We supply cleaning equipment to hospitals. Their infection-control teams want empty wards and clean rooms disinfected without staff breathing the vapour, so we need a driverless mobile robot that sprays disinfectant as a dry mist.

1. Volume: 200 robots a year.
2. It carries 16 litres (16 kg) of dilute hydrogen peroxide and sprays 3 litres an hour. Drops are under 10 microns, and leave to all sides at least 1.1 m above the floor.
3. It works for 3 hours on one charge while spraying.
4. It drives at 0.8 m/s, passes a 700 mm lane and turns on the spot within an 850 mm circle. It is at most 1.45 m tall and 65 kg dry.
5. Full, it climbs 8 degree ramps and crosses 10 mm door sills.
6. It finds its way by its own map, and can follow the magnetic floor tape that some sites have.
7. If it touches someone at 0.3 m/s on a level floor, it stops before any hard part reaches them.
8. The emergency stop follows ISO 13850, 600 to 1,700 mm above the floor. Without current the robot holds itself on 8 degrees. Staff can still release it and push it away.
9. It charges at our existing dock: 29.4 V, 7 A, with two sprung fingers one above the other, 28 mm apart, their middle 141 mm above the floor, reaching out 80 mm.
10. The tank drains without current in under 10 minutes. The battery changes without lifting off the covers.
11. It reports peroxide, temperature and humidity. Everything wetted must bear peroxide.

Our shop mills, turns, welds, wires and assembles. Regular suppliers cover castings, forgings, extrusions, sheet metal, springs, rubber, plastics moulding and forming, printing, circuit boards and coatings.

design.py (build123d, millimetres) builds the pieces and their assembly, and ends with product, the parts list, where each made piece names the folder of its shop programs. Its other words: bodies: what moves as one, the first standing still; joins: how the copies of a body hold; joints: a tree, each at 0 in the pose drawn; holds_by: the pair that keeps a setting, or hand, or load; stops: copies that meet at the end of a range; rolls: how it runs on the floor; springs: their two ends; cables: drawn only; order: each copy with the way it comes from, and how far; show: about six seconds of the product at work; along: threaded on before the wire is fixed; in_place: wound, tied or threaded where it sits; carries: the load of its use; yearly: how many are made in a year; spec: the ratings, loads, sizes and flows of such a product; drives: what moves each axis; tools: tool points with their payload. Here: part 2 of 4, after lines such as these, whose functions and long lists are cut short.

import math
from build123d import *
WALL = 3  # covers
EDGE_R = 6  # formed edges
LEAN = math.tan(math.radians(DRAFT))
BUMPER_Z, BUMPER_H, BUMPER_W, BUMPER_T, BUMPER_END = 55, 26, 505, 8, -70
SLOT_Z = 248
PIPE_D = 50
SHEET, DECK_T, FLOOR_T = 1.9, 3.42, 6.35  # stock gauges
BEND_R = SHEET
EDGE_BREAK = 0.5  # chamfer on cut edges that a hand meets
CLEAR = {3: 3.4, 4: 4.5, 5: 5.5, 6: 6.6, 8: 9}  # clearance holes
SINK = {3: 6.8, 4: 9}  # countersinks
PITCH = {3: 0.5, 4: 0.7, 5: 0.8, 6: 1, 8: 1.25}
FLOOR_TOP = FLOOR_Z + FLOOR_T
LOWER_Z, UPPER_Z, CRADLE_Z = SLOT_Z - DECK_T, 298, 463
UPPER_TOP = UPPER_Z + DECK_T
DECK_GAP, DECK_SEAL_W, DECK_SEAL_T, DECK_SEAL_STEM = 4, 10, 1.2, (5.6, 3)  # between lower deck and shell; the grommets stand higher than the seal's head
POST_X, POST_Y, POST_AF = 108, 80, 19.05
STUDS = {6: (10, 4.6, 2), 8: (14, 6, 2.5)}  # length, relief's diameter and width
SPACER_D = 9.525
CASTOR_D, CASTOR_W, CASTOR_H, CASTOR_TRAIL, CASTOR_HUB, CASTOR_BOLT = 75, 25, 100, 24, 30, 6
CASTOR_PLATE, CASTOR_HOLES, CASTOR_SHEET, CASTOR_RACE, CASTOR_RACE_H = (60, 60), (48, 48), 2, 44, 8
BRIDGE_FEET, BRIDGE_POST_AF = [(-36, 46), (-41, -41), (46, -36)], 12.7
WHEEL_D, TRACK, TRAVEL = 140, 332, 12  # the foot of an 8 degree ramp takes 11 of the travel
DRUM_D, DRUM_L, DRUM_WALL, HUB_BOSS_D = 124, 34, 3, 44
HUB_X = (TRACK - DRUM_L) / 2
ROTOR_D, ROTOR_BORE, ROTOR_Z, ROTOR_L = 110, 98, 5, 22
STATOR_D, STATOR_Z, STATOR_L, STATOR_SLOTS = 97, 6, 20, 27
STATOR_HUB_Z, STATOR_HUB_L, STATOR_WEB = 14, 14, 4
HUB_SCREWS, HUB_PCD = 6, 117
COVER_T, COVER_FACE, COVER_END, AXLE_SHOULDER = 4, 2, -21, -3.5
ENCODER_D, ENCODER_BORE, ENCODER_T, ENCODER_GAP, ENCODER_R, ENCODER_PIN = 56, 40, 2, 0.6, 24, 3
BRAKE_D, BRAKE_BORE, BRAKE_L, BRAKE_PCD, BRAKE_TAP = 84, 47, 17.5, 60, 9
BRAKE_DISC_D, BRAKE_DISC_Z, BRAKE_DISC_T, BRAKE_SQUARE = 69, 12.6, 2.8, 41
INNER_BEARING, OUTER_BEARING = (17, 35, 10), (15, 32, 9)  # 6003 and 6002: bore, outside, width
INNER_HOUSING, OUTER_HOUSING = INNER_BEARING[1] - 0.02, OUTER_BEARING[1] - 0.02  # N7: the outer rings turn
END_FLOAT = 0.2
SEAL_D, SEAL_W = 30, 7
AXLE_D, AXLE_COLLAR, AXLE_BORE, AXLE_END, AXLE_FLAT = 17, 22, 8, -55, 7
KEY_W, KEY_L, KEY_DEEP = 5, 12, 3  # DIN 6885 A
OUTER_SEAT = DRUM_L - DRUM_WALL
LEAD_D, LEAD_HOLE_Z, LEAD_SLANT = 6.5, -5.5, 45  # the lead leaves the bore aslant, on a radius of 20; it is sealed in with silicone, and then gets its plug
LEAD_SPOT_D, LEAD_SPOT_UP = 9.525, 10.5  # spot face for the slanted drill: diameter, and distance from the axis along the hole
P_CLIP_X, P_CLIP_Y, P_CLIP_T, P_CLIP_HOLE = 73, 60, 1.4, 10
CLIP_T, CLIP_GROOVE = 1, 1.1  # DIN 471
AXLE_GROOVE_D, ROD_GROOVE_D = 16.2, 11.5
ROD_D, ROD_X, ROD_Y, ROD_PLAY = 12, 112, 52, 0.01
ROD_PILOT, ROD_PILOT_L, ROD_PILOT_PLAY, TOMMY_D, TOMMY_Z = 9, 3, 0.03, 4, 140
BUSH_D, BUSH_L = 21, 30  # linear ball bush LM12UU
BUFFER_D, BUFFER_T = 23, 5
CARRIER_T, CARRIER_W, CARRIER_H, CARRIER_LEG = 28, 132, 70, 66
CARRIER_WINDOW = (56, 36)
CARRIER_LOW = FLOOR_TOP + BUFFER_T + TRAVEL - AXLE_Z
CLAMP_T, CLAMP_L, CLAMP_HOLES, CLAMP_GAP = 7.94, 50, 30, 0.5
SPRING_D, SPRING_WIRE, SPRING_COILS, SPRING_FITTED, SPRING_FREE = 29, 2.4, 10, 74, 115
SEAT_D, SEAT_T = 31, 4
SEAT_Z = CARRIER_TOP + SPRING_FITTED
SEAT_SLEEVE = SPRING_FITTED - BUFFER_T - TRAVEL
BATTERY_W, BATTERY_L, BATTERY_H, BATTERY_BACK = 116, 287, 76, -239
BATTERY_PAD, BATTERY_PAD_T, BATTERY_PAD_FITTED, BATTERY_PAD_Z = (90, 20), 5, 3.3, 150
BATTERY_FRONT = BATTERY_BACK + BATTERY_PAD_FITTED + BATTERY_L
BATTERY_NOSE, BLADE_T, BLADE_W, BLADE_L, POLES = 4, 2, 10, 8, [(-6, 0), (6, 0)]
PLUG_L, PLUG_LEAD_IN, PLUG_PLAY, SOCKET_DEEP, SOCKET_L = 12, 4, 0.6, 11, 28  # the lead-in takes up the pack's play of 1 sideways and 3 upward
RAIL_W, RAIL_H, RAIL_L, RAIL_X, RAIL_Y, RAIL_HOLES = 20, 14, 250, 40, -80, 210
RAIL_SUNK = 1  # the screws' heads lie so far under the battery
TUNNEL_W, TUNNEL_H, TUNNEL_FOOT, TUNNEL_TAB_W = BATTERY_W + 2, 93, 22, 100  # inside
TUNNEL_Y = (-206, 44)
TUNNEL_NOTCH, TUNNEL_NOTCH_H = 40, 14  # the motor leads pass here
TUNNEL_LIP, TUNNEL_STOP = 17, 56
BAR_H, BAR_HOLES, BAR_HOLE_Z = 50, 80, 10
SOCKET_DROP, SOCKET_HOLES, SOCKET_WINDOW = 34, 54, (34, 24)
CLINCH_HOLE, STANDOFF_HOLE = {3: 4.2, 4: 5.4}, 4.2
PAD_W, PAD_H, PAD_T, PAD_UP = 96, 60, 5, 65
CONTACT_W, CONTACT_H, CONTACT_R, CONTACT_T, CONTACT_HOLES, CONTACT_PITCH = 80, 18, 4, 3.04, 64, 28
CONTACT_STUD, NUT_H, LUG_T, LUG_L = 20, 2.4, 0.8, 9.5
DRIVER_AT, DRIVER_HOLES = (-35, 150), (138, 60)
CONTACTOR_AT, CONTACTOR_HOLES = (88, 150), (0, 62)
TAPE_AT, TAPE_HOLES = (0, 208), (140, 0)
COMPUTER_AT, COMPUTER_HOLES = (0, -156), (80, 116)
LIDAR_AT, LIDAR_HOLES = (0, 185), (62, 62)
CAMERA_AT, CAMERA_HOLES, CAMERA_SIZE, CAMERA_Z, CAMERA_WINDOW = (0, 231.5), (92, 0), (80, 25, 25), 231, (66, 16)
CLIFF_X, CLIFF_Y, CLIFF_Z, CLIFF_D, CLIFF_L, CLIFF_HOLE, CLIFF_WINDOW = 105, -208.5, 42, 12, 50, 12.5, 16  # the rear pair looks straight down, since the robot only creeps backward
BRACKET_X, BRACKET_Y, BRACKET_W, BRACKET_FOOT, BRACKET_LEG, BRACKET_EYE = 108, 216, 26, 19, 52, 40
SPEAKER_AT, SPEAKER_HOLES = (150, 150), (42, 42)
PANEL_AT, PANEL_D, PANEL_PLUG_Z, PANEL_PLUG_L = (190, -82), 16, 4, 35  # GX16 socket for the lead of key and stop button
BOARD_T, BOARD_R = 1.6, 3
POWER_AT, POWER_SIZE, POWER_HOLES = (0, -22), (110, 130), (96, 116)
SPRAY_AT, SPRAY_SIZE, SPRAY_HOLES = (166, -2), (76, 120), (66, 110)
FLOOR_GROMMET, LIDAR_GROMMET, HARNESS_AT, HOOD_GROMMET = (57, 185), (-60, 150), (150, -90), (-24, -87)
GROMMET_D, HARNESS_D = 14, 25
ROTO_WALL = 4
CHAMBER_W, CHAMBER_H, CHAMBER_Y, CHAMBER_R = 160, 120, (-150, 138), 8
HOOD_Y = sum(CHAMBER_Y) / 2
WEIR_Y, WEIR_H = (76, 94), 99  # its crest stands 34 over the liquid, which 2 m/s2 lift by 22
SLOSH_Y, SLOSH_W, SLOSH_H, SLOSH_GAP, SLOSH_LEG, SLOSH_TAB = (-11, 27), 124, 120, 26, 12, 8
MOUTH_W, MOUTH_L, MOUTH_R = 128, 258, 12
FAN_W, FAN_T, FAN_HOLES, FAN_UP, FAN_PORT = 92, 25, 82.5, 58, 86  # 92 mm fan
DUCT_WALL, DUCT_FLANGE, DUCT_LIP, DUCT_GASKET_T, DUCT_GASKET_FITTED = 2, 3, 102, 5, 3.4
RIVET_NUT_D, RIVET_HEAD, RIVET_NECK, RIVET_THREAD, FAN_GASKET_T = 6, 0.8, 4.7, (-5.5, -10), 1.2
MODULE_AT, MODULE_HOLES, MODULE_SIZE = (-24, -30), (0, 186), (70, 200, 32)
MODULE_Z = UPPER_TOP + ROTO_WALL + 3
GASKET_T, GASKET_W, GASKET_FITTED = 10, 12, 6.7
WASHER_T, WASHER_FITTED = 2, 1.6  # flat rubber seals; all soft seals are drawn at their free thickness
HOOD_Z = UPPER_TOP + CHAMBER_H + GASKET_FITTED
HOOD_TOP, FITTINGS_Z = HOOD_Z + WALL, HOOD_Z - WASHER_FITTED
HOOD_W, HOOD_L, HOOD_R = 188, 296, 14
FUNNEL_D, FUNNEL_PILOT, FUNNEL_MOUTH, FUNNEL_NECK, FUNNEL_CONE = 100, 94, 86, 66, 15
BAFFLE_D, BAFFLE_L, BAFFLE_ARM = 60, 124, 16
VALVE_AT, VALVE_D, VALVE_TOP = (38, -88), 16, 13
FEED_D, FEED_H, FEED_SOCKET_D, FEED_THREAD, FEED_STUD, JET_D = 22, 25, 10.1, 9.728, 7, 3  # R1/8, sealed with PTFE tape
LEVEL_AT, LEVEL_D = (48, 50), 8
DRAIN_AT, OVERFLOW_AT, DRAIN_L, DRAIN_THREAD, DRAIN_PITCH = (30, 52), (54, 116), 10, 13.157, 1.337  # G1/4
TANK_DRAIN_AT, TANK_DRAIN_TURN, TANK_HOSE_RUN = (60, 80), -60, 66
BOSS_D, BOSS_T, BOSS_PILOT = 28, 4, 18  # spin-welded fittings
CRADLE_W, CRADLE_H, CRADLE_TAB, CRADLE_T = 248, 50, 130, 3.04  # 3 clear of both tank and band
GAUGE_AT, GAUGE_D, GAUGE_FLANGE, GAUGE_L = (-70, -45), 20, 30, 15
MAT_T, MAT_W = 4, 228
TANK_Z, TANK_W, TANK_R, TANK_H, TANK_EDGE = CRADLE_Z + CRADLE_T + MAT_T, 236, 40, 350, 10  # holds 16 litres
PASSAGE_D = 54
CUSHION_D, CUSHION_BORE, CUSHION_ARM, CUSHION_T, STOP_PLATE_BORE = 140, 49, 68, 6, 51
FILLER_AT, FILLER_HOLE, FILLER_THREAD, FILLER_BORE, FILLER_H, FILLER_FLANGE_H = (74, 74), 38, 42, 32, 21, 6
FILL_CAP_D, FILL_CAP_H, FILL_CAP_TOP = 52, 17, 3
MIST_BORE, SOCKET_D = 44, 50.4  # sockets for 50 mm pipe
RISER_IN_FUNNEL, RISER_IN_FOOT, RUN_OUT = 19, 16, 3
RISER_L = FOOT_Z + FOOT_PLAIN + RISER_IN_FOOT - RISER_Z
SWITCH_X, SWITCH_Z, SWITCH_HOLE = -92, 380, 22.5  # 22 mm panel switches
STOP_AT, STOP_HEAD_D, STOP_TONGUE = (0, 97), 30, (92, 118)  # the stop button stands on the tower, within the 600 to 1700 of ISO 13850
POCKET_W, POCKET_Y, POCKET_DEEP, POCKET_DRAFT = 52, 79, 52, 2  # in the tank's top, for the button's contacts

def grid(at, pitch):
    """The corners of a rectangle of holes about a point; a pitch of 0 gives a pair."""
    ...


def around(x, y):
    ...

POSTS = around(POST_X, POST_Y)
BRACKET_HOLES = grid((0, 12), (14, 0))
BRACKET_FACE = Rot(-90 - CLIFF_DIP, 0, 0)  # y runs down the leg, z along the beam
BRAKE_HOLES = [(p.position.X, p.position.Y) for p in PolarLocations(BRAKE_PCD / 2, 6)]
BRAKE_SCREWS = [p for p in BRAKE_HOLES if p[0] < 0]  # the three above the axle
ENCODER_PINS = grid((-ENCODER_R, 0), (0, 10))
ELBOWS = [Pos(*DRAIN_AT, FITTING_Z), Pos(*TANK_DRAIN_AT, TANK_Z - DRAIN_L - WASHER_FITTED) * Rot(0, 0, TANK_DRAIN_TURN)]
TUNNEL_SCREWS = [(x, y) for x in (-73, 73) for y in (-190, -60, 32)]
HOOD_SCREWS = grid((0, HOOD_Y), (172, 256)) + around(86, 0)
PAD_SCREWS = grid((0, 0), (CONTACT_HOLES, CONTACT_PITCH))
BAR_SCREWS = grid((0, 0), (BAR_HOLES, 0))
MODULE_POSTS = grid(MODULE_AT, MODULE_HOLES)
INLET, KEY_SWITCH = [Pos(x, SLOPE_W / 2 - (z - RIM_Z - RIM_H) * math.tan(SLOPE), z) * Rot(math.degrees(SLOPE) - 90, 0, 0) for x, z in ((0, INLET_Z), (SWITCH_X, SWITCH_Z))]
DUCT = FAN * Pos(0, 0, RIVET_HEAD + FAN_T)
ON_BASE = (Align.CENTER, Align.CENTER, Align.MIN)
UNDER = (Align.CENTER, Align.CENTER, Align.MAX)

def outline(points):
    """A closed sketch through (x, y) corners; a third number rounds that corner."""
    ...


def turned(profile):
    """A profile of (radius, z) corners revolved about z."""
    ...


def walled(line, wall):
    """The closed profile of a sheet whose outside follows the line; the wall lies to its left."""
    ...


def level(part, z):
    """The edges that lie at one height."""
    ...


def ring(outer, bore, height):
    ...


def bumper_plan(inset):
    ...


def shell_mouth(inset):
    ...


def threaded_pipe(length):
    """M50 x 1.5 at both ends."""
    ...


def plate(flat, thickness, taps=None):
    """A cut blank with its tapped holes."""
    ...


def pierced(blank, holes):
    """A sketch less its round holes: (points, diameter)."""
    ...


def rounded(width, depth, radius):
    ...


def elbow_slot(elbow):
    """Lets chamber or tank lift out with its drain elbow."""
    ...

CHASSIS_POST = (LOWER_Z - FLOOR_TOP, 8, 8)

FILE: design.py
SLOT_POST = (UPPER_Z - SLOT_Z, 8, 8)
COLUMN = (CRADLE_Z - UPPER_TOP, 8, 6)
EDGE_POST = (UPPER_Z - SLOT_Z, 4, 4)
HOOD_POST = (HOOD_Z - UPPER_TOP, 5, 5)
ATOMISER_POST = (HOOD_Z - MODULE_Z - MODULE_SIZE[2], 6, 5)
BRIDGE_POST = (CASTOR_H - FLOOR_TOP, 6, 6)
ROD_L = LOWER_Z - FLOOR_TOP
ROD_GROOVE_Z = SEAT_Z + SEAT_T - FLOOR_TOP


def tap_depths(m):
    """Depths of a blind thread and of its core hole."""
    return 2.5 * m, 2.5 * m + 3 * PITCH[m]


def tapped_hole(m):
    """The room of a blind tapped hole that goes down from z = 0."""
    thread, core = tap_depths(m)
    r = round(m - PITCH[m] + 0.01, 1) / 2
    return turned([(0, 0), (m / 2, 0), (m / 2, -thread), (r, -thread), (r, -core), (0, -core - 0.6 * r)])


def post(sizes, across, hexagon=False, stud=False):
    length, lower, upper = sizes
    with BuildPart() as part:
        with BuildSketch():
            RegularPolygon(across / 2, 6, major_radius=False) if hexagon else Circle(across / 2)
        extrude(amount=length)
        with Locations((0, 0, length)):
            add(tapped_hole(upper), mode=Mode.SUBTRACT)
        if stud:
            stud_l, d, w = STUDS[lower]
            add(turned([(0, 0), (d / 2, 0), (d / 2, -w), (lower / 2, -w), (lower / 2, 1 - stud_l), (lower / 2 - 1, -stud_l), (0, -stud_l)]))
        else:
            add(tapped_hole(lower), rotation=(180, 0, 0), mode=Mode.SUBTRACT)
    return part.part


def make_chassis_post():
    return post(CHASSIS_POST, POST_AF, hexagon=True)


def make_slot_post():
    return post(SLOT_POST, POST_AF, hexagon=True, stud=True)


def make_column():
    return post(COLUMN, POST_AF, hexagon=True, stud=True)


def make_bridge_post():
    return post(BRIDGE_POST, BRIDGE_POST_AF, hexagon=True, stud=True)


def make_edge_post():
    return post(EDGE_POST, SPACER_D)


def make_hood_post():
    return post(HOOD_POST, SPACER_D)


def make_atomiser_post():
    return post(ATOMISER_POST, SPACER_D, hexagon=True, stud=True)


def bent(line, width, thickness=SHEET):
    """A strip of sheet, bent along a line of (y, z) corners, width along x."""
    with BuildPart() as part:
        with BuildSketch(Plane.YZ):
            add(outline(walled(line, thickness)))
        extrude(amount=width / 2, both=True)
    return part.part


def make_cliff_bracket():
    """Hangs under the lower deck, and aims a cliff sensor over the bumper at the floor ahead."""
    tip = (BRACKET_FACE * Pos(0, BRACKET_LEG)).position
    with BuildPart() as part:
        add(bent([(BRACKET_FOOT, 0), (0, 0, BEND_R + SHEET), (tip.Y, tip.Z)], BRACKET_W))
        with Locations(*BRACKET_HOLES):
            Hole(CLEAR[3] / 2)
        with Locations(BRACKET_FACE * Pos(0, BRACKET_EYE)):
            Hole(CLIFF_HOLE / 2)
    return part.part


TUNNEL_HOLES = [(grid(COMPUTER_AT, COMPUTER_HOLES), CLINCH_HOLE[4]), (grid(POWER_AT, POWER_HOLES), STANDOFF_HOLE)]


def make_battery_tunnel():
    """A hat section over the battery, with a lip for the bar behind and a stop for the socket ahead."""
    x, top, outer = TUNNEL_W / 2, TUNNEL_H, BEND_R + SHEET
    hat = [(-x - SHEET - TUNNEL_FOOT, 0), (-x, 0, outer), (-x, top, BEND_R), (x, top, BEND_R), (x, 0, outer), (x + SHEET + TUNNEL_FOOT, 0)]
    spine = [(BATTERY_BACK, top + SHEET + TUNNEL_LIP), (BATTERY_BACK, top, outer), (BATTERY_FRONT, top, BEND_R), (BATTERY_FRONT, top - TUNNEL_STOP)]
    with BuildPart() as part:
        with Locations(Pos(0, sum(TUNNEL_Y) / 2) * Rot(0, 0, 90)):
            add(bent(hat, TUNNEL_Y[1] - TUNNEL_Y[0]))
        Box(2 * TUNNEL_W, TUNNEL_NOTCH, 2 * TUNNEL_NOTCH_H, mode=Mode.SUBTRACT)
        add(bent(spine, TUNNEL_TAB_W))
        for points, d in [*TUNNEL_HOLES, (TUNNEL_SCREWS, CLEAR[4])]:
            with Locations(*points):
                Hole(d / 2)
        with BuildSketch(Plane.XZ.offset(-BATTERY_BACK)):
            with Locations(*[(x, top + SHEET + BAR_HOLE_Z) for x, _ in BAR_SCREWS]):
                Circle(CLINCH_HOLE[4] / 2)
        extrude(amount=-SHEET, mode=Mode.SUBTRACT)
        with BuildSketch(Plane.XZ.offset(-BATTERY_FRONT)):
            with Locations((0, top - SOCKET_DROP)):
                RectangleRounded(*SOCKET_WINDOW, 2)
                with GridLocations(SOCKET_HOLES, 0, 2, 1):
                    Circle(CLINCH_HOLE[3] / 2)
        extrude(amount=-SHEET, mode=Mode.SUBTRACT)
    return part.part


def bar_flat():
    return pierced(rounded(TUNNEL_TAB_W, BAR_H, 4), [([(x, BAR_H / 2 - TUNNEL_LIP + BAR_HOLE_Z) for x, _ in BAR_SCREWS], CLEAR[4])])


def make_battery_bar():
    return plate(bar_flat(), SHEET)


def make_battery_pad():
    """Sticks to the bar, and keeps the battery pressed into its socket."""
    return plate(rounded(*BATTERY_PAD, 3), BATTERY_PAD_T)


def make_battery_rail():
    with BuildPart() as part:
        Box(RAIL_W, RAIL_L, RAIL_H, align=ON_BASE)
        with Locations((0, 0, RAIL_H)), GridLocations(0, RAIL_HOLES, 1, 2):
            CounterSinkHole(CLEAR[4] / 2, SINK[4] / 2 + RAIL_SUNK, counter_sink_angle=90)
    return part.part


def pad_flat():
    return rounded(PAD_W, PAD_H, 8)


def make_contact_pad():
    return plate(pierced(pad_flat(), [(PAD_SCREWS, CLEAR[3])]), PAD_T)


def make_charging_contact():
    with BuildPart() as part:
        extrude(rounded(CONTACT_W, CONTACT_H, CONTACT_R), CONTACT_T)
        with GridLocations(CONTACT_HOLES, 0, 2, 1):
            Hole(1.5)  # for clinch studs M3
    return part.part


def make_power_board():
    return plate(pierced(rounded(*POWER_SIZE, BOARD_R), [(grid((0, 0), POWER_HOLES), 3.2)]), BOARD_T)


def make_spray_board():
    return plate(pierced(rounded(*SPRAY_SIZE, BOARD_R), [(grid((0, 0), SPRAY_HOLES), 3.2)]), BOARD_T)


# ---------------------------------------------------------------- drive wheels and springing
AXLE_TIP = OUTER_SEAT + OUTER_BEARING[2]
AXLE_FLAT_Z = ROD_X - HUB_X
AXLE_INBOARD = [(AXLE_D / 2 - 0.8, AXLE_END), (AXLE_D / 2, AXLE_END + 2), (AXLE_D / 2, AXLE_SHOULDER), (AXLE_COLLAR / 2, AXLE_SHOULDER)]
AXLE_OUTBOARD = [(AXLE_COLLAR / 2, STATOR_HUB_Z), (AXLE_D / 2, STATOR_HUB_Z), (AXLE_D / 2, OUTER_SEAT - 0.3), (AXLE_D / 2 - 0.3, OUTER_SEAT), (OUTER_BEARING[0] / 2, OUTER_SEAT), (OUTER_BEARING[0] / 2, AXLE_TIP - 0.5), (OUTER_BEARING[0] / 2 - 0.5, AXLE_TIP)]
AXLE_BORE_END = LEAD_HOLE_Z + 4
LEAD_SPOT = Pos(0, 0, LEAD_HOLE_Z) * Rot(0, LEAD_SLANT, 0) * Pos(0, 0, LEAD_SPOT_UP)
KEY_Z, AXLE_GROOVE_Z = STATOR_HUB_Z + STATOR_HUB_L / 2, STATOR_HUB_Z + STATOR_HUB_L
BRAKE_Z = AXLE_FLAT_Z + CARRIER_T / 2
DRUM_END = AXLE_TIP + 4
DRUM_OUT = [(DRUM_D / 2, 0), (DRUM_D / 2, DRUM_L - 0.5), (DRUM_D / 2 - 0.5, DRUM_L), (HUB_BOSS_D / 2, DRUM_L, 2), (HUB_BOSS_D / 2, DRUM_END, 3), (0, DRUM_END)]
DRUM_IN = [(ROTOR_D / 2 + 0.52, 0), (ROTOR_D / 2 + 0.02, 0.5), (ROTOR_D / 2 + 0.02, ROTOR_Z + ROTOR_L), (ROTOR_D / 2 - 3, ROTOR_Z + ROTOR_L), (ROTOR_D / 2 - 3, OUTER_SEAT),
           (OUTER_HOUSING / 2 + 0.5, OUTER_SEAT), (OUTER_HOUSING / 2, OUTER_SEAT + 0.5), (OUTER_HOUSING / 2, AXLE_TIP), (12.5, AXLE_TIP), (12.5, AXLE_TIP + 1)]
INNER_SEAT = AXLE_SHOULDER - END_FLOAT - INNER_BEARING[2]
COVER_OUT = [(HUB_BOSS_D / 2 - 1, COVER_END), (HUB_BOSS_D / 2, COVER_END + 1), (HUB_BOSS_D / 2, -COVER_T, 1), (DRUM_D / 2 - EDGE_BREAK, -COVER_T), (DRUM_D / 2, EDGE_BREAK - COVER_T)]
COVER_TIP, COVER_PILOT, ENCODER_SEAT, SQUARE_END = COVER_FACE + ENCODER_T, (ROTOR_D - 0.04) / 2, (ENCODER_BORE - 0.04) / 2, -COVER_T - 2
COVER_SPIGOT = [(DRUM_D / 2, -EDGE_BREAK), (DRUM_D / 2 - EDGE_BREAK, 0), (COVER_PILOT, 0), (COVER_PILOT, COVER_FACE - 0.4), (COVER_PILOT - 0.4, COVER_FACE), (ENCODER_SEAT, COVER_FACE), (ENCODER_SEAT, COVER_TIP - 0.4), (ENCODER_SEAT - 0.4, COVER_TIP)]
COVER_IN = [(INNER_HOUSING / 2 + 0.5, COVER_TIP), (INNER_HOUSING / 2, COVER_TIP - 0.5), (INNER_HOUSING / 2, INNER_SEAT), (SEAL_D / 2, INNER_SEAT), (SEAL_D / 2, COVER_END)]
TYRE_SHOULDER, TYRE_GLUE = 6, 0.05
SEAT_OUT = [(BUFFER_D / 2 - 0.5, -SEAT_SLEEVE), (BUFFER_D / 2, 0.5 - SEAT_SLEEVE), (BUFFER_D / 2, 0), (SEAT_D / 2, 0), (SEAT_D / 2, SEAT_T)]
ROD_HOLE = ROD_D + 0.3
ROD_R, PILOT_R = (ROD_D - ROD_PLAY) / 2, (ROD_PILOT - ROD_PILOT_PLAY) / 2
ROD_END = [(PILOT_R - 0.5, -ROD_PILOT_L), (PILOT_R, 0.5 - ROD_PILOT_L), (PILOT_R, 0), (ROD_R - 0.3, 0), (ROD_R, 1)]


def key_seat():
    with BuildSketch() as seat:
        SlotOverall(KEY_L, KEY_W)
    return seat.sketch


def make_axle():
    """The flat, the key seat and the hole for the leads all face +x."""
    with BuildPart() as part:
        add(turned([(AXLE_BORE / 2, AXLE_END), *AXLE_INBOARD, *AXLE_OUTBOARD, (0, AXLE_TIP), (0, AXLE_BORE_END + 0.3 * AXLE_BORE), (AXLE_BORE / 2, AXLE_BORE_END)]))
        with Locations((0, 0, AXLE_GROOVE_Z)):
            add(ring(AXLE_COLLAR, AXLE_GROOVE_D, CLIP_GROOVE), mode=Mode.SUBTRACT)
        with Locations((AXLE_FLAT + AXLE_D / 2, 0, AXLE_FLAT_Z)):
            Box(AXLE_D, AXLE_D, CARRIER_T, mode=Mode.SUBTRACT)
        with BuildSketch(Plane((AXLE_D / 2 - KEY_DEEP, 0, KEY_Z), (0, 0, 1), (1, 0, 0))):
            add(key_seat())
        extrude(amount=KEY_W, mode=Mode.SUBTRACT)
        with Locations(LEAD_SPOT):
            Cylinder(LEAD_SPOT_D / 2, AXLE_COLLAR, align=ON_BASE, mode=Mode.SUBTRACT)
            Cylinder(AXLE_BORE / 2, LEAD_SPOT_UP, align=UNDER, mode=Mode.SUBTRACT)
    return part.part


def make_hub_drum():
    with BuildPart() as part:
        add(turned([*DRUM_OUT, (0, AXLE_TIP + 1), *DRUM_IN[::-1]]))
        with PolarLocations(HUB_PCD / 2, HUB_SCREWS):
            add(tapped_hole(3), rotation=(180, 0, 0), mode=Mode.SUBTRACT)
    return part.part


def make_hub_cover():
    """A spigot inside centres the encoder's ring; four flats on the boss drive the brake's disc."""
    with BuildPart() as part:
        add(turned([*COVER_OUT, *COVER_SPIGOT, *COVER_IN]))
        with BuildSketch(Plane.XY.offset(COVER_END)):
            Circle(HUB_BOSS_D)
            Rectangle(BRAKE_SQUARE, BRAKE_SQUARE, mode=Mode.SUBTRACT)
        extrude(amount=SQUARE_END - COVER_END, mode=Mode.SUBTRACT)
        with PolarLocations(HUB_PCD / 2, HUB_SCREWS):
            Hole(CLEAR[3] / 2)
    return part.part


def make_tyre():
    return turned([(DRUM_D / 2 + TYRE_GLUE, 0), (WHEEL_D / 2, 1, TYRE_SHOULDER), (WHEEL_D / 2, DRUM_L - 1, TYRE_SHOULDER), (DRUM_D / 2 + TYRE_GLUE, DRUM_L)])


def carrier_side():
    """The carrier seen along the axle: a bar for the two rods, and a leg whose fork takes the axle."""
    leg, bar, low, top = CARRIER_LEG / 2, CARRIER_W / 2, CLAMP_GAP - AXLE_FLAT, CARRIER_LOW + CARRIER_H
    with BuildSketch() as side:
        add(outline([(leg, low, 1), (leg, CARRIER_LOW, 7), (bar, CARRIER_LOW, 2), (bar, top, 2), (-bar, top, 2), (-bar, CARRIER_LOW, 2), (-leg, CARRIER_LOW, 7), (-leg, low, 1)]))
        with Locations((0, -AXLE_D / 2)):
            SlotCenterToCenter(AXLE_D, AXLE_D, rotation=90, mode=Mode.SUBTRACT)
        with Locations((0, CARRIER_LOW + CARRIER_H / 2)):
            RectangleRounded(*CARRIER_WINDOW, 8, mode=Mode.SUBTRACT)
    return side.sketch


def make_carrier():
    with BuildPart() as part:
        with BuildSketch(Plane.YZ):
            add(carrier_side())
        extrude(amount=CARRIER_T / 2, both=True)
        with Locations(Pos(0, 0, CARRIER_LOW + CARRIER_H), Pos(0, 0, CARRIER_LOW) * Rot(180, 0, 0)), GridLocations(0, 2 * ROD_Y, 1, 2):
            CounterSinkHole(BUSH_D / 2, BUSH_D / 2 + 0.4, CARRIER_H / 2 + 1, counter_sink_angle=90)
        with Locations(Pos(-CARRIER_T / 2, 0) * Rot(0, 90, 0)), Locations(*BRAKE_SCREWS), Locations(Rot(180, 0, 0)):
            CounterSinkHole(CLEAR[4] / 2, SINK[4] / 2, counter_sink_angle=90)  # the sunk heads centre the brake
        with Locations((0, 0, CLAMP_GAP - AXLE_FLAT)), GridLocations(0, CLAMP_HOLES, 1, 2):
            add(tapped_hole(6), rotation=(180, 0, 0), mode=Mode.SUBTRACT)
    return part.part


def clamp_flat():
    return pierced(rounded(CARRIER_T - 0.4, CLAMP_L, 3), [(around(0, CLAMP_HOLES / 2), CLEAR[6])])


def make_axle_clamp():
    return plate(clamp_flat(), CLAMP_T)


def make_guide_rod():
    """A pilot at each end stands in a reamed hole; a pin through the cross hole holds the rod while its screw is tightened."""
    with BuildPart() as part:
        add(turned([(0, -ROD_PILOT_L), *ROD_END, *[(r, ROD_L - z) for r, z in ROD_END[::-1]], (0, ROD_L + ROD_PILOT_L)]))
        with Locations(Pos(0, 0, ROD_L + ROD_PILOT_L), Pos(0, 0, -ROD_PILOT_L) * Rot(180, 0, 0)):
            add(tapped_hole(6), mode=Mode.SUBTRACT)
        with Locations(Pos(0, 0, TOMMY_Z) * Rot(0, 90, 0)):
            Hole(TOMMY_D / 2)
        with Locations((0, 0, ROD_GROOVE_Z)):
            add(ring(2 * ROD_D, ROD_GROOVE_D, CLIP_GROOVE), mode=Mode.SUBTRACT)
    return part.part


def make_spring_seat():
    """Its sleeve guides the spring and ends the wheel's upward travel."""
    return turned([(ROD_HOLE / 2, -SEAT_SLEEVE), *SEAT_OUT, (ROD_HOLE / 2, SEAT_T)])


def make_spring():
    return ring(SPRING_D, SPRING_D - 2 * SPRING_WIRE, SPRING_FITTED)


def make_buffer():
    return ring(BUFFER_D, ROD_D - 0.5, BUFFER_T)  # grips its rod


# ---------------------------------------------------------------- sprayer
FAN_NUTS = grid((0, FAN_UP), (FAN_HOLES, FAN_HOLES))
HOOD_BOLTS = (HOOD_SCREWS + MODULE_POSTS, CLEAR[5])
FUNNEL_L = CRADLE_Z - HOOD_TOP
FUNNEL_OUT = [(FUNNEL_PILOT / 2 - 0.2, -WALL), (FUNNEL_PILOT / 2 - 0.2, 0), (FUNNEL_D / 2, 0), (FUNNEL_D / 2, 4), (FUNNEL_NECK / 2, FUNNEL_CONE), (FUNNEL_NECK / 2, FUNNEL_L - 0.5), (FUNNEL_NECK / 2 - 0.5, FUNNEL_L)]
FUNNEL_IN = [(FUNNEL_MOUTH / 2, -WALL), (MIST_BORE / 2, FUNNEL_CONE - WALL)]
OUTLET_L = TANK_Z - FITTINGS_Z - VALVE_TOP - FEED_H + 12
SPIGOT_D, SPIGOT_GROOVE, OUTLET_BORE = 10, (7.7, 2, 4), 4.5  # groove for an O-ring 7.5 x 1.5: diameter, width, height above the tip
BOSS_OUT = [(BOSS_D / 2, -BOSS_T), (BOSS_D / 2, 0), (BOSS_PILOT / 2 - 0.1, 0), (BOSS_PILOT / 2 - 0.1, ROTO_WALL)]
OUTLET_OUT = [(SPIGOT_D / 2 - 0.8, -OUTLET_L), (SPIGOT_D / 2, 1.5 - OUTLET_L), (SPIGOT_D / 2, -BOSS_T, 1), *BOSS_OUT]
DRAIN_OUT = [(9.5, -DRAIN_L), (10, 0.5 - DRAIN_L), (10, -BOSS_T), *BOSS_OUT]
FILLER_RELIEF = (FILLER_THREAD - 2.4, 3)
FILLER_OUT = [(FILLER_HOLE / 2 - 0.1, -ROTO_WALL), (FILLER_HOLE / 2 - 0.1, 0), (25, 0), (25, FILLER_FLANGE_H), (FILLER_THREAD / 2, FILLER_FLANGE_H), (FILLER_THREAD / 2, FILLER_H - 1), (FILLER_THREAD / 2 - 1, FILLER_H)]
VENT_D = 1.5
FILL_CAP_OUT = [(FILL_CAP_D / 2, 0), (FILL_CAP_D / 2, FILL_CAP_H, 2), (VENT_D / 2, FILL_CAP_H)]
CRADLE_HOLES = [(POSTS, CLEAR[6]), ([(0, 0)], PIPE_D + 1), ([VALVE_AT], BOSS_D + 6), ([GAUGE_AT], GAUGE_D + 0.4)]


def chamber_body(inset=0):
    """A wet basin behind and an air well ahead, with a weir between them. What comes over the weir runs off through the well's floor."""
    back, front, low, top = CHAMBER_Y[0] + inset, CHAMBER_Y[1] - inset, inset, CHAMBER_H - inset
    a, b, weir = WEIR_Y[0] - inset, WEIR_Y[1] + inset, WEIR_H + inset
    out, hollow = CHAMBER_R - inset, CHAMBER_R + inset
    with BuildPart() as part:
        with BuildSketch(Plane.YZ):
            add(outline([(back, low, out), (a, low, out), (a, weir, hollow), (b, weir, hollow), (b, low, out), (front, low, out), (front, top, out), (back, top, out)]))
        extrude(amount=CHAMBER_W / 2 - inset, both=True)
        fillet([e for f in part.faces().filter_by(Axis.X) for e in f.edges()], EDGE_R - inset)
    return part.part

def make_chamber():
    with BuildPart() as part:
        add(chamber_body())
        add(chamber_body(ROTO_WALL), mode=Mode.SUBTRACT)
        with BuildSketch(Plane.XY.offset(CHAMBER_H)), Locations((0, HOOD_Y)):
            RectangleRounded(MOUTH_W, MOUTH_L, MOUTH_R)
        extrude(amount=-ROTO_WALL - 1, mode=Mode.SUBTRACT)
        with BuildSketch(Plane.XZ.offset(-CHAMBER_Y[1])):
            with Locations((0, FAN_UP)):
                Circle(FAN_PORT / 2)
            with Locations(*FAN_NUTS):
                Circle(RIVET_NUT_D / 2)
        extrude(amount=ROTO_WALL + 1, mode=Mode.SUBTRACT)
        with Locations(DRAIN_AT, OVERFLOW_AT):
            Cylinder(BOSS_PILOT / 2, 3 * ROTO_WALL, mode=Mode.SUBTRACT)
    return part.part


def fan_gasket_flat():
    """Its corners are cut back from the rivet nuts' heads."""
    with BuildSketch() as flat:
        RectangleRounded(FAN_W, FAN_W, 28)
        Circle(FAN_PORT / 2, mode=Mode.SUBTRACT)
    return flat.sketch


def make_fan_gasket():
    return plate(fan_gasket_flat(), FAN_GASKET_T)


def make_air_duct():
    """Leads the room's air from the filter to the fan, apart from the electrics."""
    root, mouth = Plane.XY.offset(DUCT_FLANGE), Plane(DUCT.inverse() * INLET).offset(-WALL - DUCT_GASKET_FITTED - DUCT_WALL)
    with BuildPart() as part:
        for radius, mode in ((FAN_PORT / 2 + DUCT_WALL, Mode.ADD), (FAN_PORT / 2, Mode.SUBTRACT)):
            with BuildSketch(root, mouth):
                Circle(radius)
            loft(mode=mode)
        extrude(pierced(fan_square(), [([(0, 0)], FAN_PORT)]), DUCT_FLANGE)
        with Locations(mouth):
            add(ring(DUCT_LIP, FAN_PORT, DUCT_WALL))
    return part.part


def make_duct_gasket():
    return ring(DUCT_LIP, FAN_PORT, DUCT_GASKET_T)


def gasket_flat():
    with BuildSketch() as flat:
        RectangleRounded(MOUTH_W + 2 * GASKET_W, MOUTH_L + 2 * GASKET_W, MOUTH_R + GASKET_W)
        RectangleRounded(MOUTH_W, MOUTH_L, MOUTH_R, mode=Mode.SUBTRACT)
    return flat.sketch


def make_hood_gasket():
    return plate(gasket_flat(), GASKET_T)


def hood_blank():
    with BuildSketch() as blank, Locations((0, HOOD_Y)):
        RectangleRounded(HOOD_W, HOOD_L, HOOD_R)
    return blank.sketch


def hood_flat():
    with BuildSketch() as flat:
        add(hood_blank())
        with Locations(*[p for y in SLOSH_Y for p in grid((0, y), (SLOSH_W - SLOSH_LEG, 0))]):
            Rectangle(SLOSH_TAB + 0.2, WALL + 0.2, mode=Mode.SUBTRACT)
    return pierced(flat.sketch, [HOOD_BOLTS, ([(0, 0)], FUNNEL_PILOT), ([VALVE_AT], VALVE_D + 0.4), ([HOOD_GROMMET], GROMMET_D), ([LEVEL_AT], LEVEL_D + 0.4)])


def make_hood():
    return plate(hood_flat(), WALL)


def hood_plate_flat():
    return pierced(hood_blank(), [HOOD_BOLTS, ([(0, 0)], FUNNEL_D + 8), ([VALVE_AT], 32), ([HOOD_GROMMET], GROMMET_D + 8), ([LEVEL_AT], 22)])


def make_hood_plate():
    """Keeps the hood flat on its gasket."""
    return plate(hood_plate_flat(), SHEET)


def baffle_flat():
    with BuildSketch() as flat:
        Circle(BAFFLE_D / 2)
        RectangleRounded(BAFFLE_ARM, BAFFLE_L, 4)
    return flat.sketch


def make_baffle():
    return plate(baffle_flat(), WALL)


def slosh_flat():
    """Hangs across the basin by two tabs, between the rows of discs. The air passes over it, and the atomiser under it."""
    half, clear = SLOSH_W / 2, 2
    step_x, step_y = MODULE_AT[0] + MODULE_SIZE[0] / 2 + clear, MODULE_Z + MODULE_SIZE[2] + clear - HOOD_Z
    with BuildSketch() as flat:
        add(outline([(-half, 0), (-half, step_y, 3), (step_x, step_y, 3), (step_x, -SLOSH_H, 3), (half, -SLOSH_H, 3), (half, 0)]))
        RectangleRounded(SLOSH_W - 2 * SLOSH_LEG, 2 * SLOSH_GAP, 6, mode=Mode.SUBTRACT)
        with GridLocations(SLOSH_W - SLOSH_LEG, 0, 2, 1):
            Rectangle(SLOSH_TAB, 2 * WALL)
    return flat.sketch


def make_slosh_plate():
    return plate(slosh_flat(), WALL)


def make_funnel():
    shoulder = FUNNEL_L - RISER_IN_FUNNEL
    return turned([*FUNNEL_OUT, (PIPE_D / 2, FUNNEL_L), (PIPE_D / 2, shoulder), (MIST_BORE / 2, shoulder), *FUNNEL_IN[::-1]])  # M50 x 1.5


def make_riser():
    """Leads the mist through the tank, and ties tank, tower and shoulder down to the funnel, which bears under the cradle."""
    return threaded_pipe(RISER_L)


def make_drain_boss():
    return turned([(DRAIN_THREAD / 2, -DRAIN_L), *DRAIN_OUT, (DRAIN_THREAD / 2, ROTO_WALL)])


def make_tank_outlet():
    d, width, up = SPIGOT_GROOVE
    with BuildPart() as part:
        add(turned([(OUTLET_BORE / 2, -OUTLET_L), *OUTLET_OUT, (OUTLET_BORE / 2, ROTO_WALL)]))
        with Locations((0, 0, up - OUTLET_L)):
            add(ring(2 * SPIGOT_D, d, width), mode=Mode.SUBTRACT)
    return part.part


def make_filler_neck():
    with BuildPart() as part:
        add(turned([(FILLER_BORE / 2, -ROTO_WALL), *FILLER_OUT, (FILLER_BORE / 2, FILLER_H)]))  # M42 x 1.5
        with Locations((0, 0, FILLER_FLANGE_H)):
            add(ring(FILLER_THREAD + 2, *FILLER_RELIEF), mode=Mode.SUBTRACT)
    return part.part


def make_fill_cap():
    roof = FILL_CAP_H - FILL_CAP_TOP
    return turned([(FILLER_THREAD / 2, 0), *FILL_CAP_OUT, (VENT_D / 2, roof), (FILLER_THREAD / 2, roof)])


def make_cap_seal():
    return ring(FILLER_THREAD - 1, FILLER_BORE - 2, WASHER_T)


def cradle_floor():
    """Stops short of the bends, so that the tabs need no reliefs."""
    width = CRADLE_W - 4 * CRADLE_T - 2
    return rounded(width, width, 34)


def make_cradle():
    half = CRADLE_W / 2
    with BuildPart() as part:
        extrude(cradle_floor(), CRADLE_T)
        with PolarLocations(0, 2, 0, 180):
            add(bent([(-half, CRADLE_H), (-half, 0, 2 * CRADLE_T), (half, 0, 2 * CRADLE_T), (half, CRADLE_H)], CRADLE_TAB, CRADLE_T))
        for points, d in CRADLE_HOLES:
            with Locations(*points):
                Cylinder(d / 2, 3 * CRADLE_T, mode=Mode.SUBTRACT)
        extrude(elbow_slot(ELBOWS[1]), CRADLE_T, both=True, mode=Mode.SUBTRACT)
    return part.part


def mat_flat():
    with BuildSketch() as flat:
        RectangleRounded(MAT_W, MAT_W, 34)
        add(elbow_slot(ELBOWS[1]), mode=Mode.SUBTRACT)
    return pierced(flat.sketch, [(POSTS, 20), ([(0, 0)], PASSAGE_D + 40), ([VALVE_AT], BOSS_D + 6), ([GAUGE_AT], GAUGE_FLANGE + 1)])


def make_tank_mat():
    return plate(mat_flat(), MAT_T)


def tank_pocket(inset):
    half, back = POCKET_W / 2 + inset, POCKET_Y - inset
    with BuildPart() as part:
        with BuildSketch(Plane.XY.offset(TANK_H)):
            add(outline([(-half, back, TANK_EDGE + inset), (half, back, TANK_EDGE + inset), (half, TANK_W), (-half, TANK_W)]))
        extrude(amount=-POCKET_DEEP - inset, taper=POCKET_DRAFT)
        fillet([e for e in level(part, TANK_H - POCKET_DEEP - inset) if e.center().Y < TANK_W - TANK_EDGE], ROTO_WALL + inset)
    return part.part


def tank_body(inset=0):
    """A square tank round a passage that narrows to its middle, with a pocket in its upper front edge."""
    mouth = (PASSAGE_D / 2 + TANK_H / 2 * LEAN) + inset
    with BuildPart() as part:
        with BuildSketch(Plane.XY.offset(inset)):
            RectangleRounded(TANK_W - 2 * inset, TANK_W - 2 * inset, TANK_R - inset)
        extrude(amount=TANK_H - 2 * inset)
        fillet(level(part, inset) + level(part, TANK_H - inset), TANK_EDGE - inset)
        add(tank_pocket(inset), mode=Mode.SUBTRACT)
        fillet(part.edges(Select.NEW), EDGE_R - inset)
        low, top, r = inset, TANK_H - inset, TANK_EDGE - inset
        add(turned([(0, -1), (60, -1), (60, low), (mouth, low, r), (PASSAGE_D / 2 + inset, TANK_H / 2), (mouth, top, r), (60, top), (60, TANK_H + 1), (0, TANK_H + 1)]), mode=Mode.SUBTRACT)
    return part.part


def make_tank():
    with BuildPart() as part:
        add(tank_body())
        add(tank_body(ROTO_WALL), mode=Mode.SUBTRACT)
        for at, d in (((*VALVE_AT, 0), BOSS_PILOT), ((*TANK_DRAIN_AT, 0), BOSS_PILOT), ((*FILLER_AT, TANK_H), FILLER_HOLE)):
            with Locations(at):
                Cylinder(d / 2, 3 * ROTO_WALL, mode=Mode.SUBTRACT)
    return part.part


def tank_top_flat(bore, stop_hole):
    """Lies round riser, filler neck and stop button."""
    with BuildSketch() as flat:
        Circle(CUSHION_D / 2)
        SlotArc(Edge.make_line((0, 0), FILLER_AT), CUSHION_ARM)
        RectangleRounded(*STOP_TONGUE, 10, align=(Align.CENTER, Align.MIN))
    return pierced(flat.sketch, [([(0, 0), FILLER_AT], bore), ([STOP_AT], stop_hole)])


def stop_plate_flat():
    return tank_top_flat(STOP_PLATE_BORE, SWITCH_HOLE)


def make_stop_plate():
    """Carries the stop button over the tank's pocket. Riser and filler neck place it, and the cushion holds it down."""
    return plate(stop_plate_flat(), SHEET)


def cushion_flat():
    """Holds the tank down. It grips riser, filler flange and stop button, and so keeps what is spilt on the tower out of it."""
    return tank_top_flat(CUSHION_BORE, STOP_HEAD_D - 0.5)


def make_tank_cushion():
    return plate(cushion_flat(), CUSHION_T)


# ---------------------------------------------------------------- standard parts
BUTTON_HEAD = {3: (5.7, 1.65, 2), 4: (7.6, 2.2, 2.5), 5: (9.5, 2.75, 3), 6: (10.5, 3.3, 4), 8: (14, 4.4, 5)}  # diameter, height, key
CAP_HEAD = {4: (7, 4, 3), 6: (10, 6, 5), 8: (13, 8, 6)}
SUNK_HEAD = {3: (6.72, 1.86, 2), 4: (8.96, 2.48, 2.5)}


def screw(head, m, length, top, key):
    """A head's profile on a shank, with its hexagon socket."""
    with BuildPart() as part:
        add(turned([(0, top), *head, (m / 2, 0.12 * m - length), (0.38 * m, -length), (0, -length)]))
        with BuildSketch(Plane.XY.offset(top)):
            RegularPolygon(key / 2, 6, major_radius=False)
        extrude(amount=-0.4 * m, mode=Mode.SUBTRACT)
    return part.part


def make_button_screw(m, length):
    d, h, key = BUTTON_HEAD[m]
    return screw([(0.21 * d, h), (0.45 * d, 0.45 * h), (d / 2, 0.15 * h), (d / 2, 0), (m / 2, 0)], m, length, h, key)


def make_flanged_screw(length):
    """M6, ISO 7380-2."""
    d, h, key = BUTTON_HEAD[6]
    return screw([(0.25 * d, h), (d / 2, 1.2), (6.8, 1.2), (6.8, 0), (3, 0)], 6, length, h, key)


def make_cap_screw(m, length):
    d, h, key = CAP_HEAD[m]
    return screw([(0.45 * d, h), (d / 2, 0.9 * h), (d / 2, 0), (m / 2, 0)], m, length, h, key)


def make_sunk_screw(m, length):
    d, h, key = SUNK_HEAD[m]
    return screw([(d / 2, 0), (m / 2, -h)], m, length, 0, key)


def make_nut(m, across, height):
    with BuildPart() as part:
        with BuildSketch():
            RegularPolygon(across / 2, 6, major_radius=False)
        extrude(amount=height)
        Hole(m / 2)
    return part.part


def make_lock_nut():
    with BuildPart() as part:
        add(make_nut(3, 5.5, NUT_H))
        add(turned([(1.5, NUT_H), (2.6, NUT_H), (2.2, 4), (1.5, 4)]))
    return part.part


def make_standoff(m, across, length, stud):
    with BuildPart() as part:
        with BuildSketch():
            RegularPolygon(across / 2, 6, major_radius=False)
        extrude(amount=length)
        Cylinder(m / 2, stud, align=UNDER)
        with Locations((0, 0, length)):
            Cylinder(m / 2, min(length - 2, 10), align=UNDER, mode=Mode.SUBTRACT)
    return part.part


def make_clinch_nut(m, across, height):
    r = CLINCH_HOLE[m] / 2
    return turned([(m / 2, -0.9), (r, -0.9), (r, 0), (across / 2, 0), (across / 2, height), (m / 2, height)])


def make_clinch_stud():
    return turned([(0, 0), (1.5, 0), (1.5, CONTACT_STUD - 0.4), (1.1, CONTACT_STUD), (0, CONTACT_STUD)])


def make_lug():
    with BuildPart() as part:
        with BuildSketch():
            Circle(3.3)
            Rectangle(LUG_L / 2 + 1, 3.4, align=(Align.MIN, Align.CENTER))
            Circle(1.6, mode=Mode.SUBTRACT)
        extrude(amount=LUG_T)
        with Locations(Pos(LUG_L / 2, 0, 2) * Rot(0, 90, 0)):
            add(ring(4, 4 - 2 * LUG_T, LUG_L / 2))
    return part.part


def make_p_clip():
    r = LEAD_D / 2 + P_CLIP_T
    with BuildPart() as part:
        with BuildSketch(Plane.XZ):
            Rectangle(P_CLIP_HOLE + 5, 2 * P_CLIP_T, align=(Align.MIN, Align.MIN))
            with Locations((0, r)):
                Circle(r)
                Circle(LEAD_D / 2, mode=Mode.SUBTRACT)
        extrude(amount=5, both=True)
        with Locations((P_CLIP_HOLE, 0)):
            Hole(CLEAR[3] / 2)
    return part.part


def make_rivet_nut():
    """As set. Its plain neck folds behind the wall, and the thread lies beyond that; the fold is left out"""
    r, neck, (start, end) = RIVET_NUT_D / 2, RIVET_NECK / 2, RIVET_THREAD
    return turned([(neck, RIVET_HEAD), (4.5, RIVET_HEAD), (4.5, 0), (r, 0), (r, end), (2, end), (2, start), (neck, start)])


def make_rod(d, length):
    """A cylinder with broken edges: a dowel pin or a disc magnet."""
    with BuildPart() as part:
        Cylinder(d / 2, length, align=ON_BASE)
        chamfer(part.edges().filter_by(GeomType.CIRCLE), 0.25)
    return part.part


def make_bearing_ring(sizes, outer):
    bore, outside, width = sizes
    race = bore + 0.32 * (outside - bore)
    return ring(outside, race + 0.6, width) if outer else ring(race, bore, width)


def make_shaft_seal():
    r, lip = SEAL_D / 2, AXLE_D / 2
    return turned([(lip + 1.5, 0), (r, 0), (r, SEAL_W), (r - 1.5, SEAL_W), (r - 1.5, 1.5), (lip + 2.5, 1.5), (lip + 2.5, 5.5), (lip + 0.8, 5.5), (lip, 4.5), (lip, 4)])


def make_circlip(groove, width, lug):
    with BuildPart() as part:
        with BuildSketch():
            Circle(groove / 2 + width)
            with Locations((0, -(groove + lug) / 2)):
                RectangleRounded(10, lug, 1)
                with GridLocations(6.7, 0, 2, 1):
                    Circle(0.85, mode=Mode.SUBTRACT)
                Rectangle(3.3, 3 * lug, mode=Mode.SUBTRACT)
            Circle(groove / 2, mode=Mode.SUBTRACT)
        extrude(amount=CLIP_T)
    return part.part


def make_key():
    return plate(key_seat(), KEY_W)


def make_bush():
    with BuildPart() as part:
        add(make_rod(BUSH_D - 0.02, BUSH_L))
        Hole(ROD_D / 2 + 0.02)
    return part.part


def make_o_ring(bore, cord):
    with BuildPart() as part:
        Torus((bore + cord) / 2, cord / 2)
    return part.part


def make_grommet(hole, bore, panel):
    """Its cone leads into the hole and snaps out behind it."""
    r = hole / 2
    return turned([(bore / 2, -3), (r - 0.3, -3), (r + 1, -0.3), (r + 1, 0), (r, 0), (r, panel), (r + 2.5, panel), (r + 2.5, panel + 2, 1), (bore / 2, panel + 2)])


CASTOR_AXLE = (-CASTOR_TRAIL, 0, CASTOR_D / 2 - CASTOR_H)


def make_castor_plate():
    r, balls, rivet = CASTOR_RACE / 2, 0.2 - CASTOR_SHEET - CASTOR_RACE_H / 2, -2 * CASTOR_SHEET - CASTOR_RACE_H - 0.2
    with BuildPart() as part:
        extrude(pierced(rounded(*CASTOR_PLATE, 5), [(grid((0, 0), CASTOR_HOLES), CASTOR_BOLT + 0.2)]), -CASTOR_SHEET)
        add(turned([(0, -CASTOR_SHEET), (r - 5, -CASTOR_SHEET), (r - 1.5, balls), (4, balls), (4, rivet), (6, rivet), (4, rivet - 1.8), (0, rivet - 1.8)]))  # upper race and king pin
    return part.part


def make_castor_fork():
    r, crown, axle, half = CASTOR_RACE / 2, -CASTOR_SHEET - CASTOR_RACE_H, CASTOR_AXLE[2], CASTOR_HUB / 2 + CASTOR_SHEET
    toe = axle - CASTOR_BOLT - 4
    with BuildPart() as part:
        with BuildSketch(Plane.XZ):
            add(outline([(r, crown), (r, crown - 8, 6), (CASTOR_BOLT - 2 - CASTOR_TRAIL, toe, 6), (-CASTOR_BOLT - 4 - CASTOR_TRAIL, toe, 6), (-r, crown)]))
        extrude(amount=half, both=True)
        with Locations((0, 0, crown - CASTOR_SHEET)):
            Box(2 * CASTOR_D, CASTOR_HUB, CASTOR_H, align=UNDER, mode=Mode.SUBTRACT)
        with Locations((0, 0, crown)):
            Cone(r, r - 1.5, CASTOR_RACE_H / 2, align=ON_BASE)  # lower race
        Hole(4.1)
        with Locations(Pos(CASTOR_AXLE) * Rot(90, 0, 0)):
            Cylinder(CASTOR_BOLT / 2, 2 * half)
        for side in (-1, 1):  # axle bolt's head and nut
            with BuildSketch(Plane((-CASTOR_TRAIL, side * half, axle), (1, 0, 0), (0, side, 0))):
                RegularPolygon(CASTOR_BOLT / 2 + 2, 6, major_radius=False)
            extrude(amount=3.5)
    return part.part


def make_castor_wheel():
    r, w, hub = CASTOR_D / 2, CASTOR_W / 2, CASTOR_HUB / 2 - 0.2
    half = [(CASTOR_BOLT / 2 + 0.1, hub), (7, hub), (7, w - 3), (r - 7, w - 3), (r - 7, w), (r, w, 2.5)]
    with BuildPart() as part:
        with Locations(Pos(CASTOR_AXLE) * Rot(90, 0, 0)):
            add(turned(half + [(p[0], -p[1], *p[2:]) for p in half[::-1]]))
    return part.part


def make_safety_edge():
    """A rubber switch strip of one section, bent round the band; its two ends show from behind."""
    with BuildPart() as part:
        extrude(bumper_plan(0), BUMPER_H)
        fillet(level(part, 0) + level(part, BUMPER_H), EDGE_R)
        extrude(bumper_plan(BUMPER_T), BUMPER_H, mode=Mode.SUBTRACT)
        split(bisect_by=Plane.XZ.offset(-BUMPER_END), keep=Keep.BOTTOM)
    return part.part


def make_deck_seal():
    """A T section laid round the lower deck, with its ends bonded. Its head sticks to the deck and laps the shell's edge, so that drips run off outside."""
    (width, depth), middle = DECK_SEAL_STEM, WALL + DECK_GAP / 2
    with BuildPart() as part:
        for outer, inner, height in ((0, DECK_SEAL_W, DECK_SEAL_T), (middle - width / 2, middle + width / 2, -depth)):
            with BuildSketch():
                add(shell_mouth(outer))
                add(shell_mouth(inner), mode=Mode.SUBTRACT)
            extrude(amount=height)
        fillet(level(part, DECK_SEAL_T), 1)
    return part.part


def make_stator():
    """Slotted core with its windings and Hall sensors, on a keyed hub."""
    web = STATOR_HUB_Z - STATOR_Z
    with BuildPart() as part:
        with BuildSketch():
            Circle(STATOR_D / 2)
            with PolarLocations(STATOR_D / 2, STATOR_SLOTS):
                Rectangle(6, 2.5, mode=Mode.SUBTRACT)
            Circle(30, mode=Mode.SUBTRACT)
        extrude(amount=STATOR_L)
        add(turned([(33, -3, 2), (45, -3, 2), (45, STATOR_L + 3, 2), (33, STATOR_L + 3, 2)]))
        add(turned([(AXLE_D / 2, web), (31, web), (31, web + STATOR_WEB), (15, web + STATOR_WEB), (15, web + STATOR_HUB_L), (AXLE_D / 2, web + STATOR_HUB_L)]))
        with Locations(*ENCODER_PINS):
            Hole(ENCODER_PIN / 2)
        with Locations((AXLE_D / 2, 0)):
            Box(4.6, KEY_W, 3 * STATOR_L, mode=Mode.SUBTRACT)
    return part.part


def make_rotor():
    """A steel ring lined with 30 magnets."""
    with BuildPart() as part:
        add(ring(ROTOR_D, ROTOR_BORE, ROTOR_L))
        with PolarLocations(ROTOR_BORE / 2, 30):
            Box(5, 1, 3 * ROTOR_L, mode=Mode.SUBTRACT)
    return part.part


def make_encoder_head():
    """Two pins place it on the stator's web, whose face sets the gap to the ring."""
    with BuildPart() as part:
        with Locations((-ENCODER_R, 0)):
            Box(8, 16, STATOR_HUB_Z - COVER_TIP - ENCODER_GAP, align=UNDER)
        with Locations(*ENCODER_PINS):
            Cylinder(ENCODER_PIN / 2 - 0.02, STATOR_WEB - 1, align=ON_BASE)
        chamfer(level(part, STATOR_WEB - 1), 0.4)
    return part.part


def make_brake_body():
    """Coil, springs and armature, and an end plate on three spacers; drawn released."""
    with BuildPart() as part:
        add(ring(BRAKE_D, BRAKE_BORE, BRAKE_L))
        with Locations((0, 0, BRAKE_DISC_Z + BRAKE_DISC_T / 2)):
            Cylinder(BRAKE_D, BRAKE_DISC_T + 0.2, mode=Mode.SUBTRACT)
            with PolarLocations(BRAKE_D / 2 - 3.5, 3):
                Cylinder(3, BRAKE_DISC_T + 0.2)
        with Locations(*BRAKE_HOLES):
            Cylinder(2, BRAKE_TAP, align=ON_BASE, mode=Mode.SUBTRACT)
    return part.part


def make_brake_disc():
    with BuildSketch() as bore:
        Circle(HUB_BOSS_D / 2 + 0.2)
        Rectangle(BRAKE_SQUARE + 0.06, BRAKE_SQUARE + 0.06, mode=Mode.INTERSECT)
    with BuildPart() as part:
        Cylinder(BRAKE_DISC_D / 2, BRAKE_DISC_T, align=ON_BASE)
        extrude(bore.sketch, BRAKE_DISC_T, mode=Mode.SUBTRACT)
    return part.part


def housing(size, foot, holes, m, foot_t, corner=4):
    """A bought case on a foot plate with its screw holes."""
    with BuildPart() as part:
        extrude(pierced(rounded(*foot, corner), [(grid((0, 0), holes), CLEAR[m])]), foot_t)
        extrude(rounded(*size[:2], corner), size[2])
    return part.part


def make_battery():
    """A cased pack. Its nose bears on the tunnel's stop, whose window centres its tapered plastic plug; the live contacts lie deep in two slots."""
    with BuildPart() as part:
        with Locations((0, -BATTERY_NOSE / 2)):
            Box(BATTERY_W, BATTERY_L - BATTERY_NOSE, BATTERY_H, align=ON_BASE)
        fillet(part.edges().filter_by(Axis.Y), 3)
        with Locations((0, -BATTERY_L / 2, 22)):
            Box(70, 30, 20, mode=Mode.SUBTRACT)  # grip
        with Locations((0, BATTERY_L / 2, TUNNEL_H - SOCKET_DROP - RAIL_H)):
            Box(SOCKET_WINDOW[0] + 6, 2 * BATTERY_NOSE, SOCKET_WINDOW[1] + 6, align=(Align.CENTER, Align.MAX, Align.CENTER))
        with BuildSketch(Plane((0, BATTERY_L / 2, TUNNEL_H - SOCKET_DROP - RAIL_H), (1, 0, 0), (0, 1, 0))):
            RectangleRounded(SOCKET_WINDOW[0] - PLUG_PLAY, SOCKET_WINDOW[1] - PLUG_PLAY, PLUG_LEAD_IN + 1)
        extrude(amount=PLUG_L)
        chamfer(part.faces().sort_by(Axis.Y)[-1].edges(), PLUG_LEAD_IN)
        with Locations((0, (BATTERY_L + PLUG_L) / 2, TUNNEL_H - SOCKET_DROP - RAIL_H)), Locations(*POLES):
            Box(BLADE_T, PLUG_L, BLADE_W + 1, mode=Mode.SUBTRACT)
    return part.part


POLE_SIZE = (6, 11, SOCKET_L - SOCKET_DEEP)


def make_battery_socket():
    with BuildPart() as part:
        add(housing((42, 30, SOCKET_L - 4), (64, 30), (SOCKET_HOLES, 0), 3, 4))
        extrude(rounded(*SOCKET_WINDOW, PLUG_LEAD_IN), SOCKET_DEEP, mode=Mode.SUBTRACT)
        with Locations((0, 0, SOCKET_DEEP)), Locations(*POLES):
            Box(*POLE_SIZE, align=ON_BASE, mode=Mode.SUBTRACT)
    return part.part


def make_battery_contact():
    """A bevelled blade, shrouded by the socket."""
    with BuildPart() as part:
        Box(BLADE_T, BLADE_W, BLADE_L, align=UNDER)
        chamfer(level(part, -BLADE_L), 0.8)
        Box(*POLE_SIZE, align=ON_BASE)
    return part.part


def make_driver():
    with BuildPart() as part:
        add(housing((124, 97, 31), (150, 97), DRIVER_HOLES, 4, 3))
        with Locations((0, 0, 31)):
            with GridLocations(90, 60, 2, 2):
                Box(28, 12, 6, align=ON_BASE)  # keyed sockets: two motors, supply, bus
            with GridLocations(8, 0, 13, 1):
                Box(3, 36, 8, mode=Mode.SUBTRACT)  # cooling fins
    return part.part


def make_contactor():
    with BuildPart() as part:
        add(housing((40, 48, 55), (40, 74), CONTACTOR_HOLES, 4, 3))
        with Locations((0, 0, 55)), GridLocations(20, 0, 2, 1):
            Cylinder(3, 10, align=ON_BASE)
    return part.part


def make_computer():
    with BuildPart() as part:
        add(housing((108, 102, 40), (100, 128), COMPUTER_HOLES, 4, 2))
        with Locations((0, 0, 40)), GridLocations(8, 0, 12, 1):
            Box(4, 110, 14, mode=Mode.SUBTRACT)  # cooling fins
    return part.part


def make_tape_sensor():
    return housing((124, 24, 18), (152, 24), TAPE_HOLES, 4, 3)


def make_camera():
    """Sees the floor from 0.3 m ahead, and the head's height from 1.4 m."""
    with BuildPart() as part:
        add(housing(CAMERA_SIZE, (CAMERA_HOLES[0] + 12, CAMERA_SIZE[1]), CAMERA_HOLES, 3, 3))
        with Locations(Pos(0, -CAMERA_SIZE[1] / 2, LOWER_Z - CAMERA_Z) * Rot(90, 0, 0)), GridLocations(20, 0, 3, 1):
            Cylinder(4, 2, mode=Mode.SUBTRACT)  # projector and lenses
    return part.part


def make_tank_gauge():
    """Lies in the cradle, and sounds the liquid through the tank's floor."""
    return turned([(0, -GAUGE_L), (GAUGE_D / 2, -GAUGE_L, 1), (GAUGE_D / 2, 0), (GAUGE_FLANGE / 2, 0), (GAUGE_FLANGE / 2, MAT_T), (0, MAT_T)])


def make_panel_socket():
    r = PANEL_D / 2
    return turned([(0, -9), (r, -9), (r, 0), (9.5, 0), (9.5, 2), (r, 2), (r, 10), (0, 10)])


def make_panel_plug():
    r = PANEL_D / 2
    return turned([(0, 6), (r, 6), (r, 0), (9.5, 0), (9.5, 10), (7.5, 10), (7.5, 26), (5, PANEL_PLUG_L), (0, PANEL_PLUG_L)])


LIDAR_BASE_H = 19


def make_lidar_base():
    with BuildPart() as part:
        extrude(pierced(rounded(72, 72, 5), [(grid((0, 0), LIDAR_HOLES), CLEAR[3])]), 3)
        Cylinder(36, LIDAR_BASE_H, align=ON_BASE)
        add(turned([(0, 0), (12, 0), (12, 24), (14, 24), (14, 28), (0, 28)]))  # its bearing
    return part.part


def make_lidar_head():
    with BuildPart() as part:
        add(turned([(12.1, LIDAR_BASE_H + 0.2), (35, LIDAR_BASE_H + 0.2), (33, 41, 4), (0, 41), (0, 28.2), (14.1, 28.2), (14.1, 23.9), (12.1, 23.9)]))
        with Locations(Pos(0, 34, 29) * Rot(90, 0, 0)), GridLocations(18, 0, 2, 1):
            Cylinder(5, 12, mode=Mode.SUBTRACT)  # laser and lens
    return part.part


def make_sensor(size, foot, holes, nose):
    """A sensor that breathes through the upper deck."""
    with BuildPart() as part:
        add(housing(size, foot, holes, 3, 2))
        Cylinder(nose / 2, DECK_T + 1, align=UNDER)
    return part.part


def make_speaker():
    with BuildPart() as part:
        extrude(pierced(rounded(52, 52, 5), [(grid((0, 0), SPEAKER_HOLES), CLEAR[3])]), 2)
        add(turned([(0, 0), (24, 0), (24, 4), (15, 16), (20, 16), (20, 32), (0, 32)]))
        Cone(22, 8, 11, align=ON_BASE, mode=Mode.SUBTRACT)
    return part.part
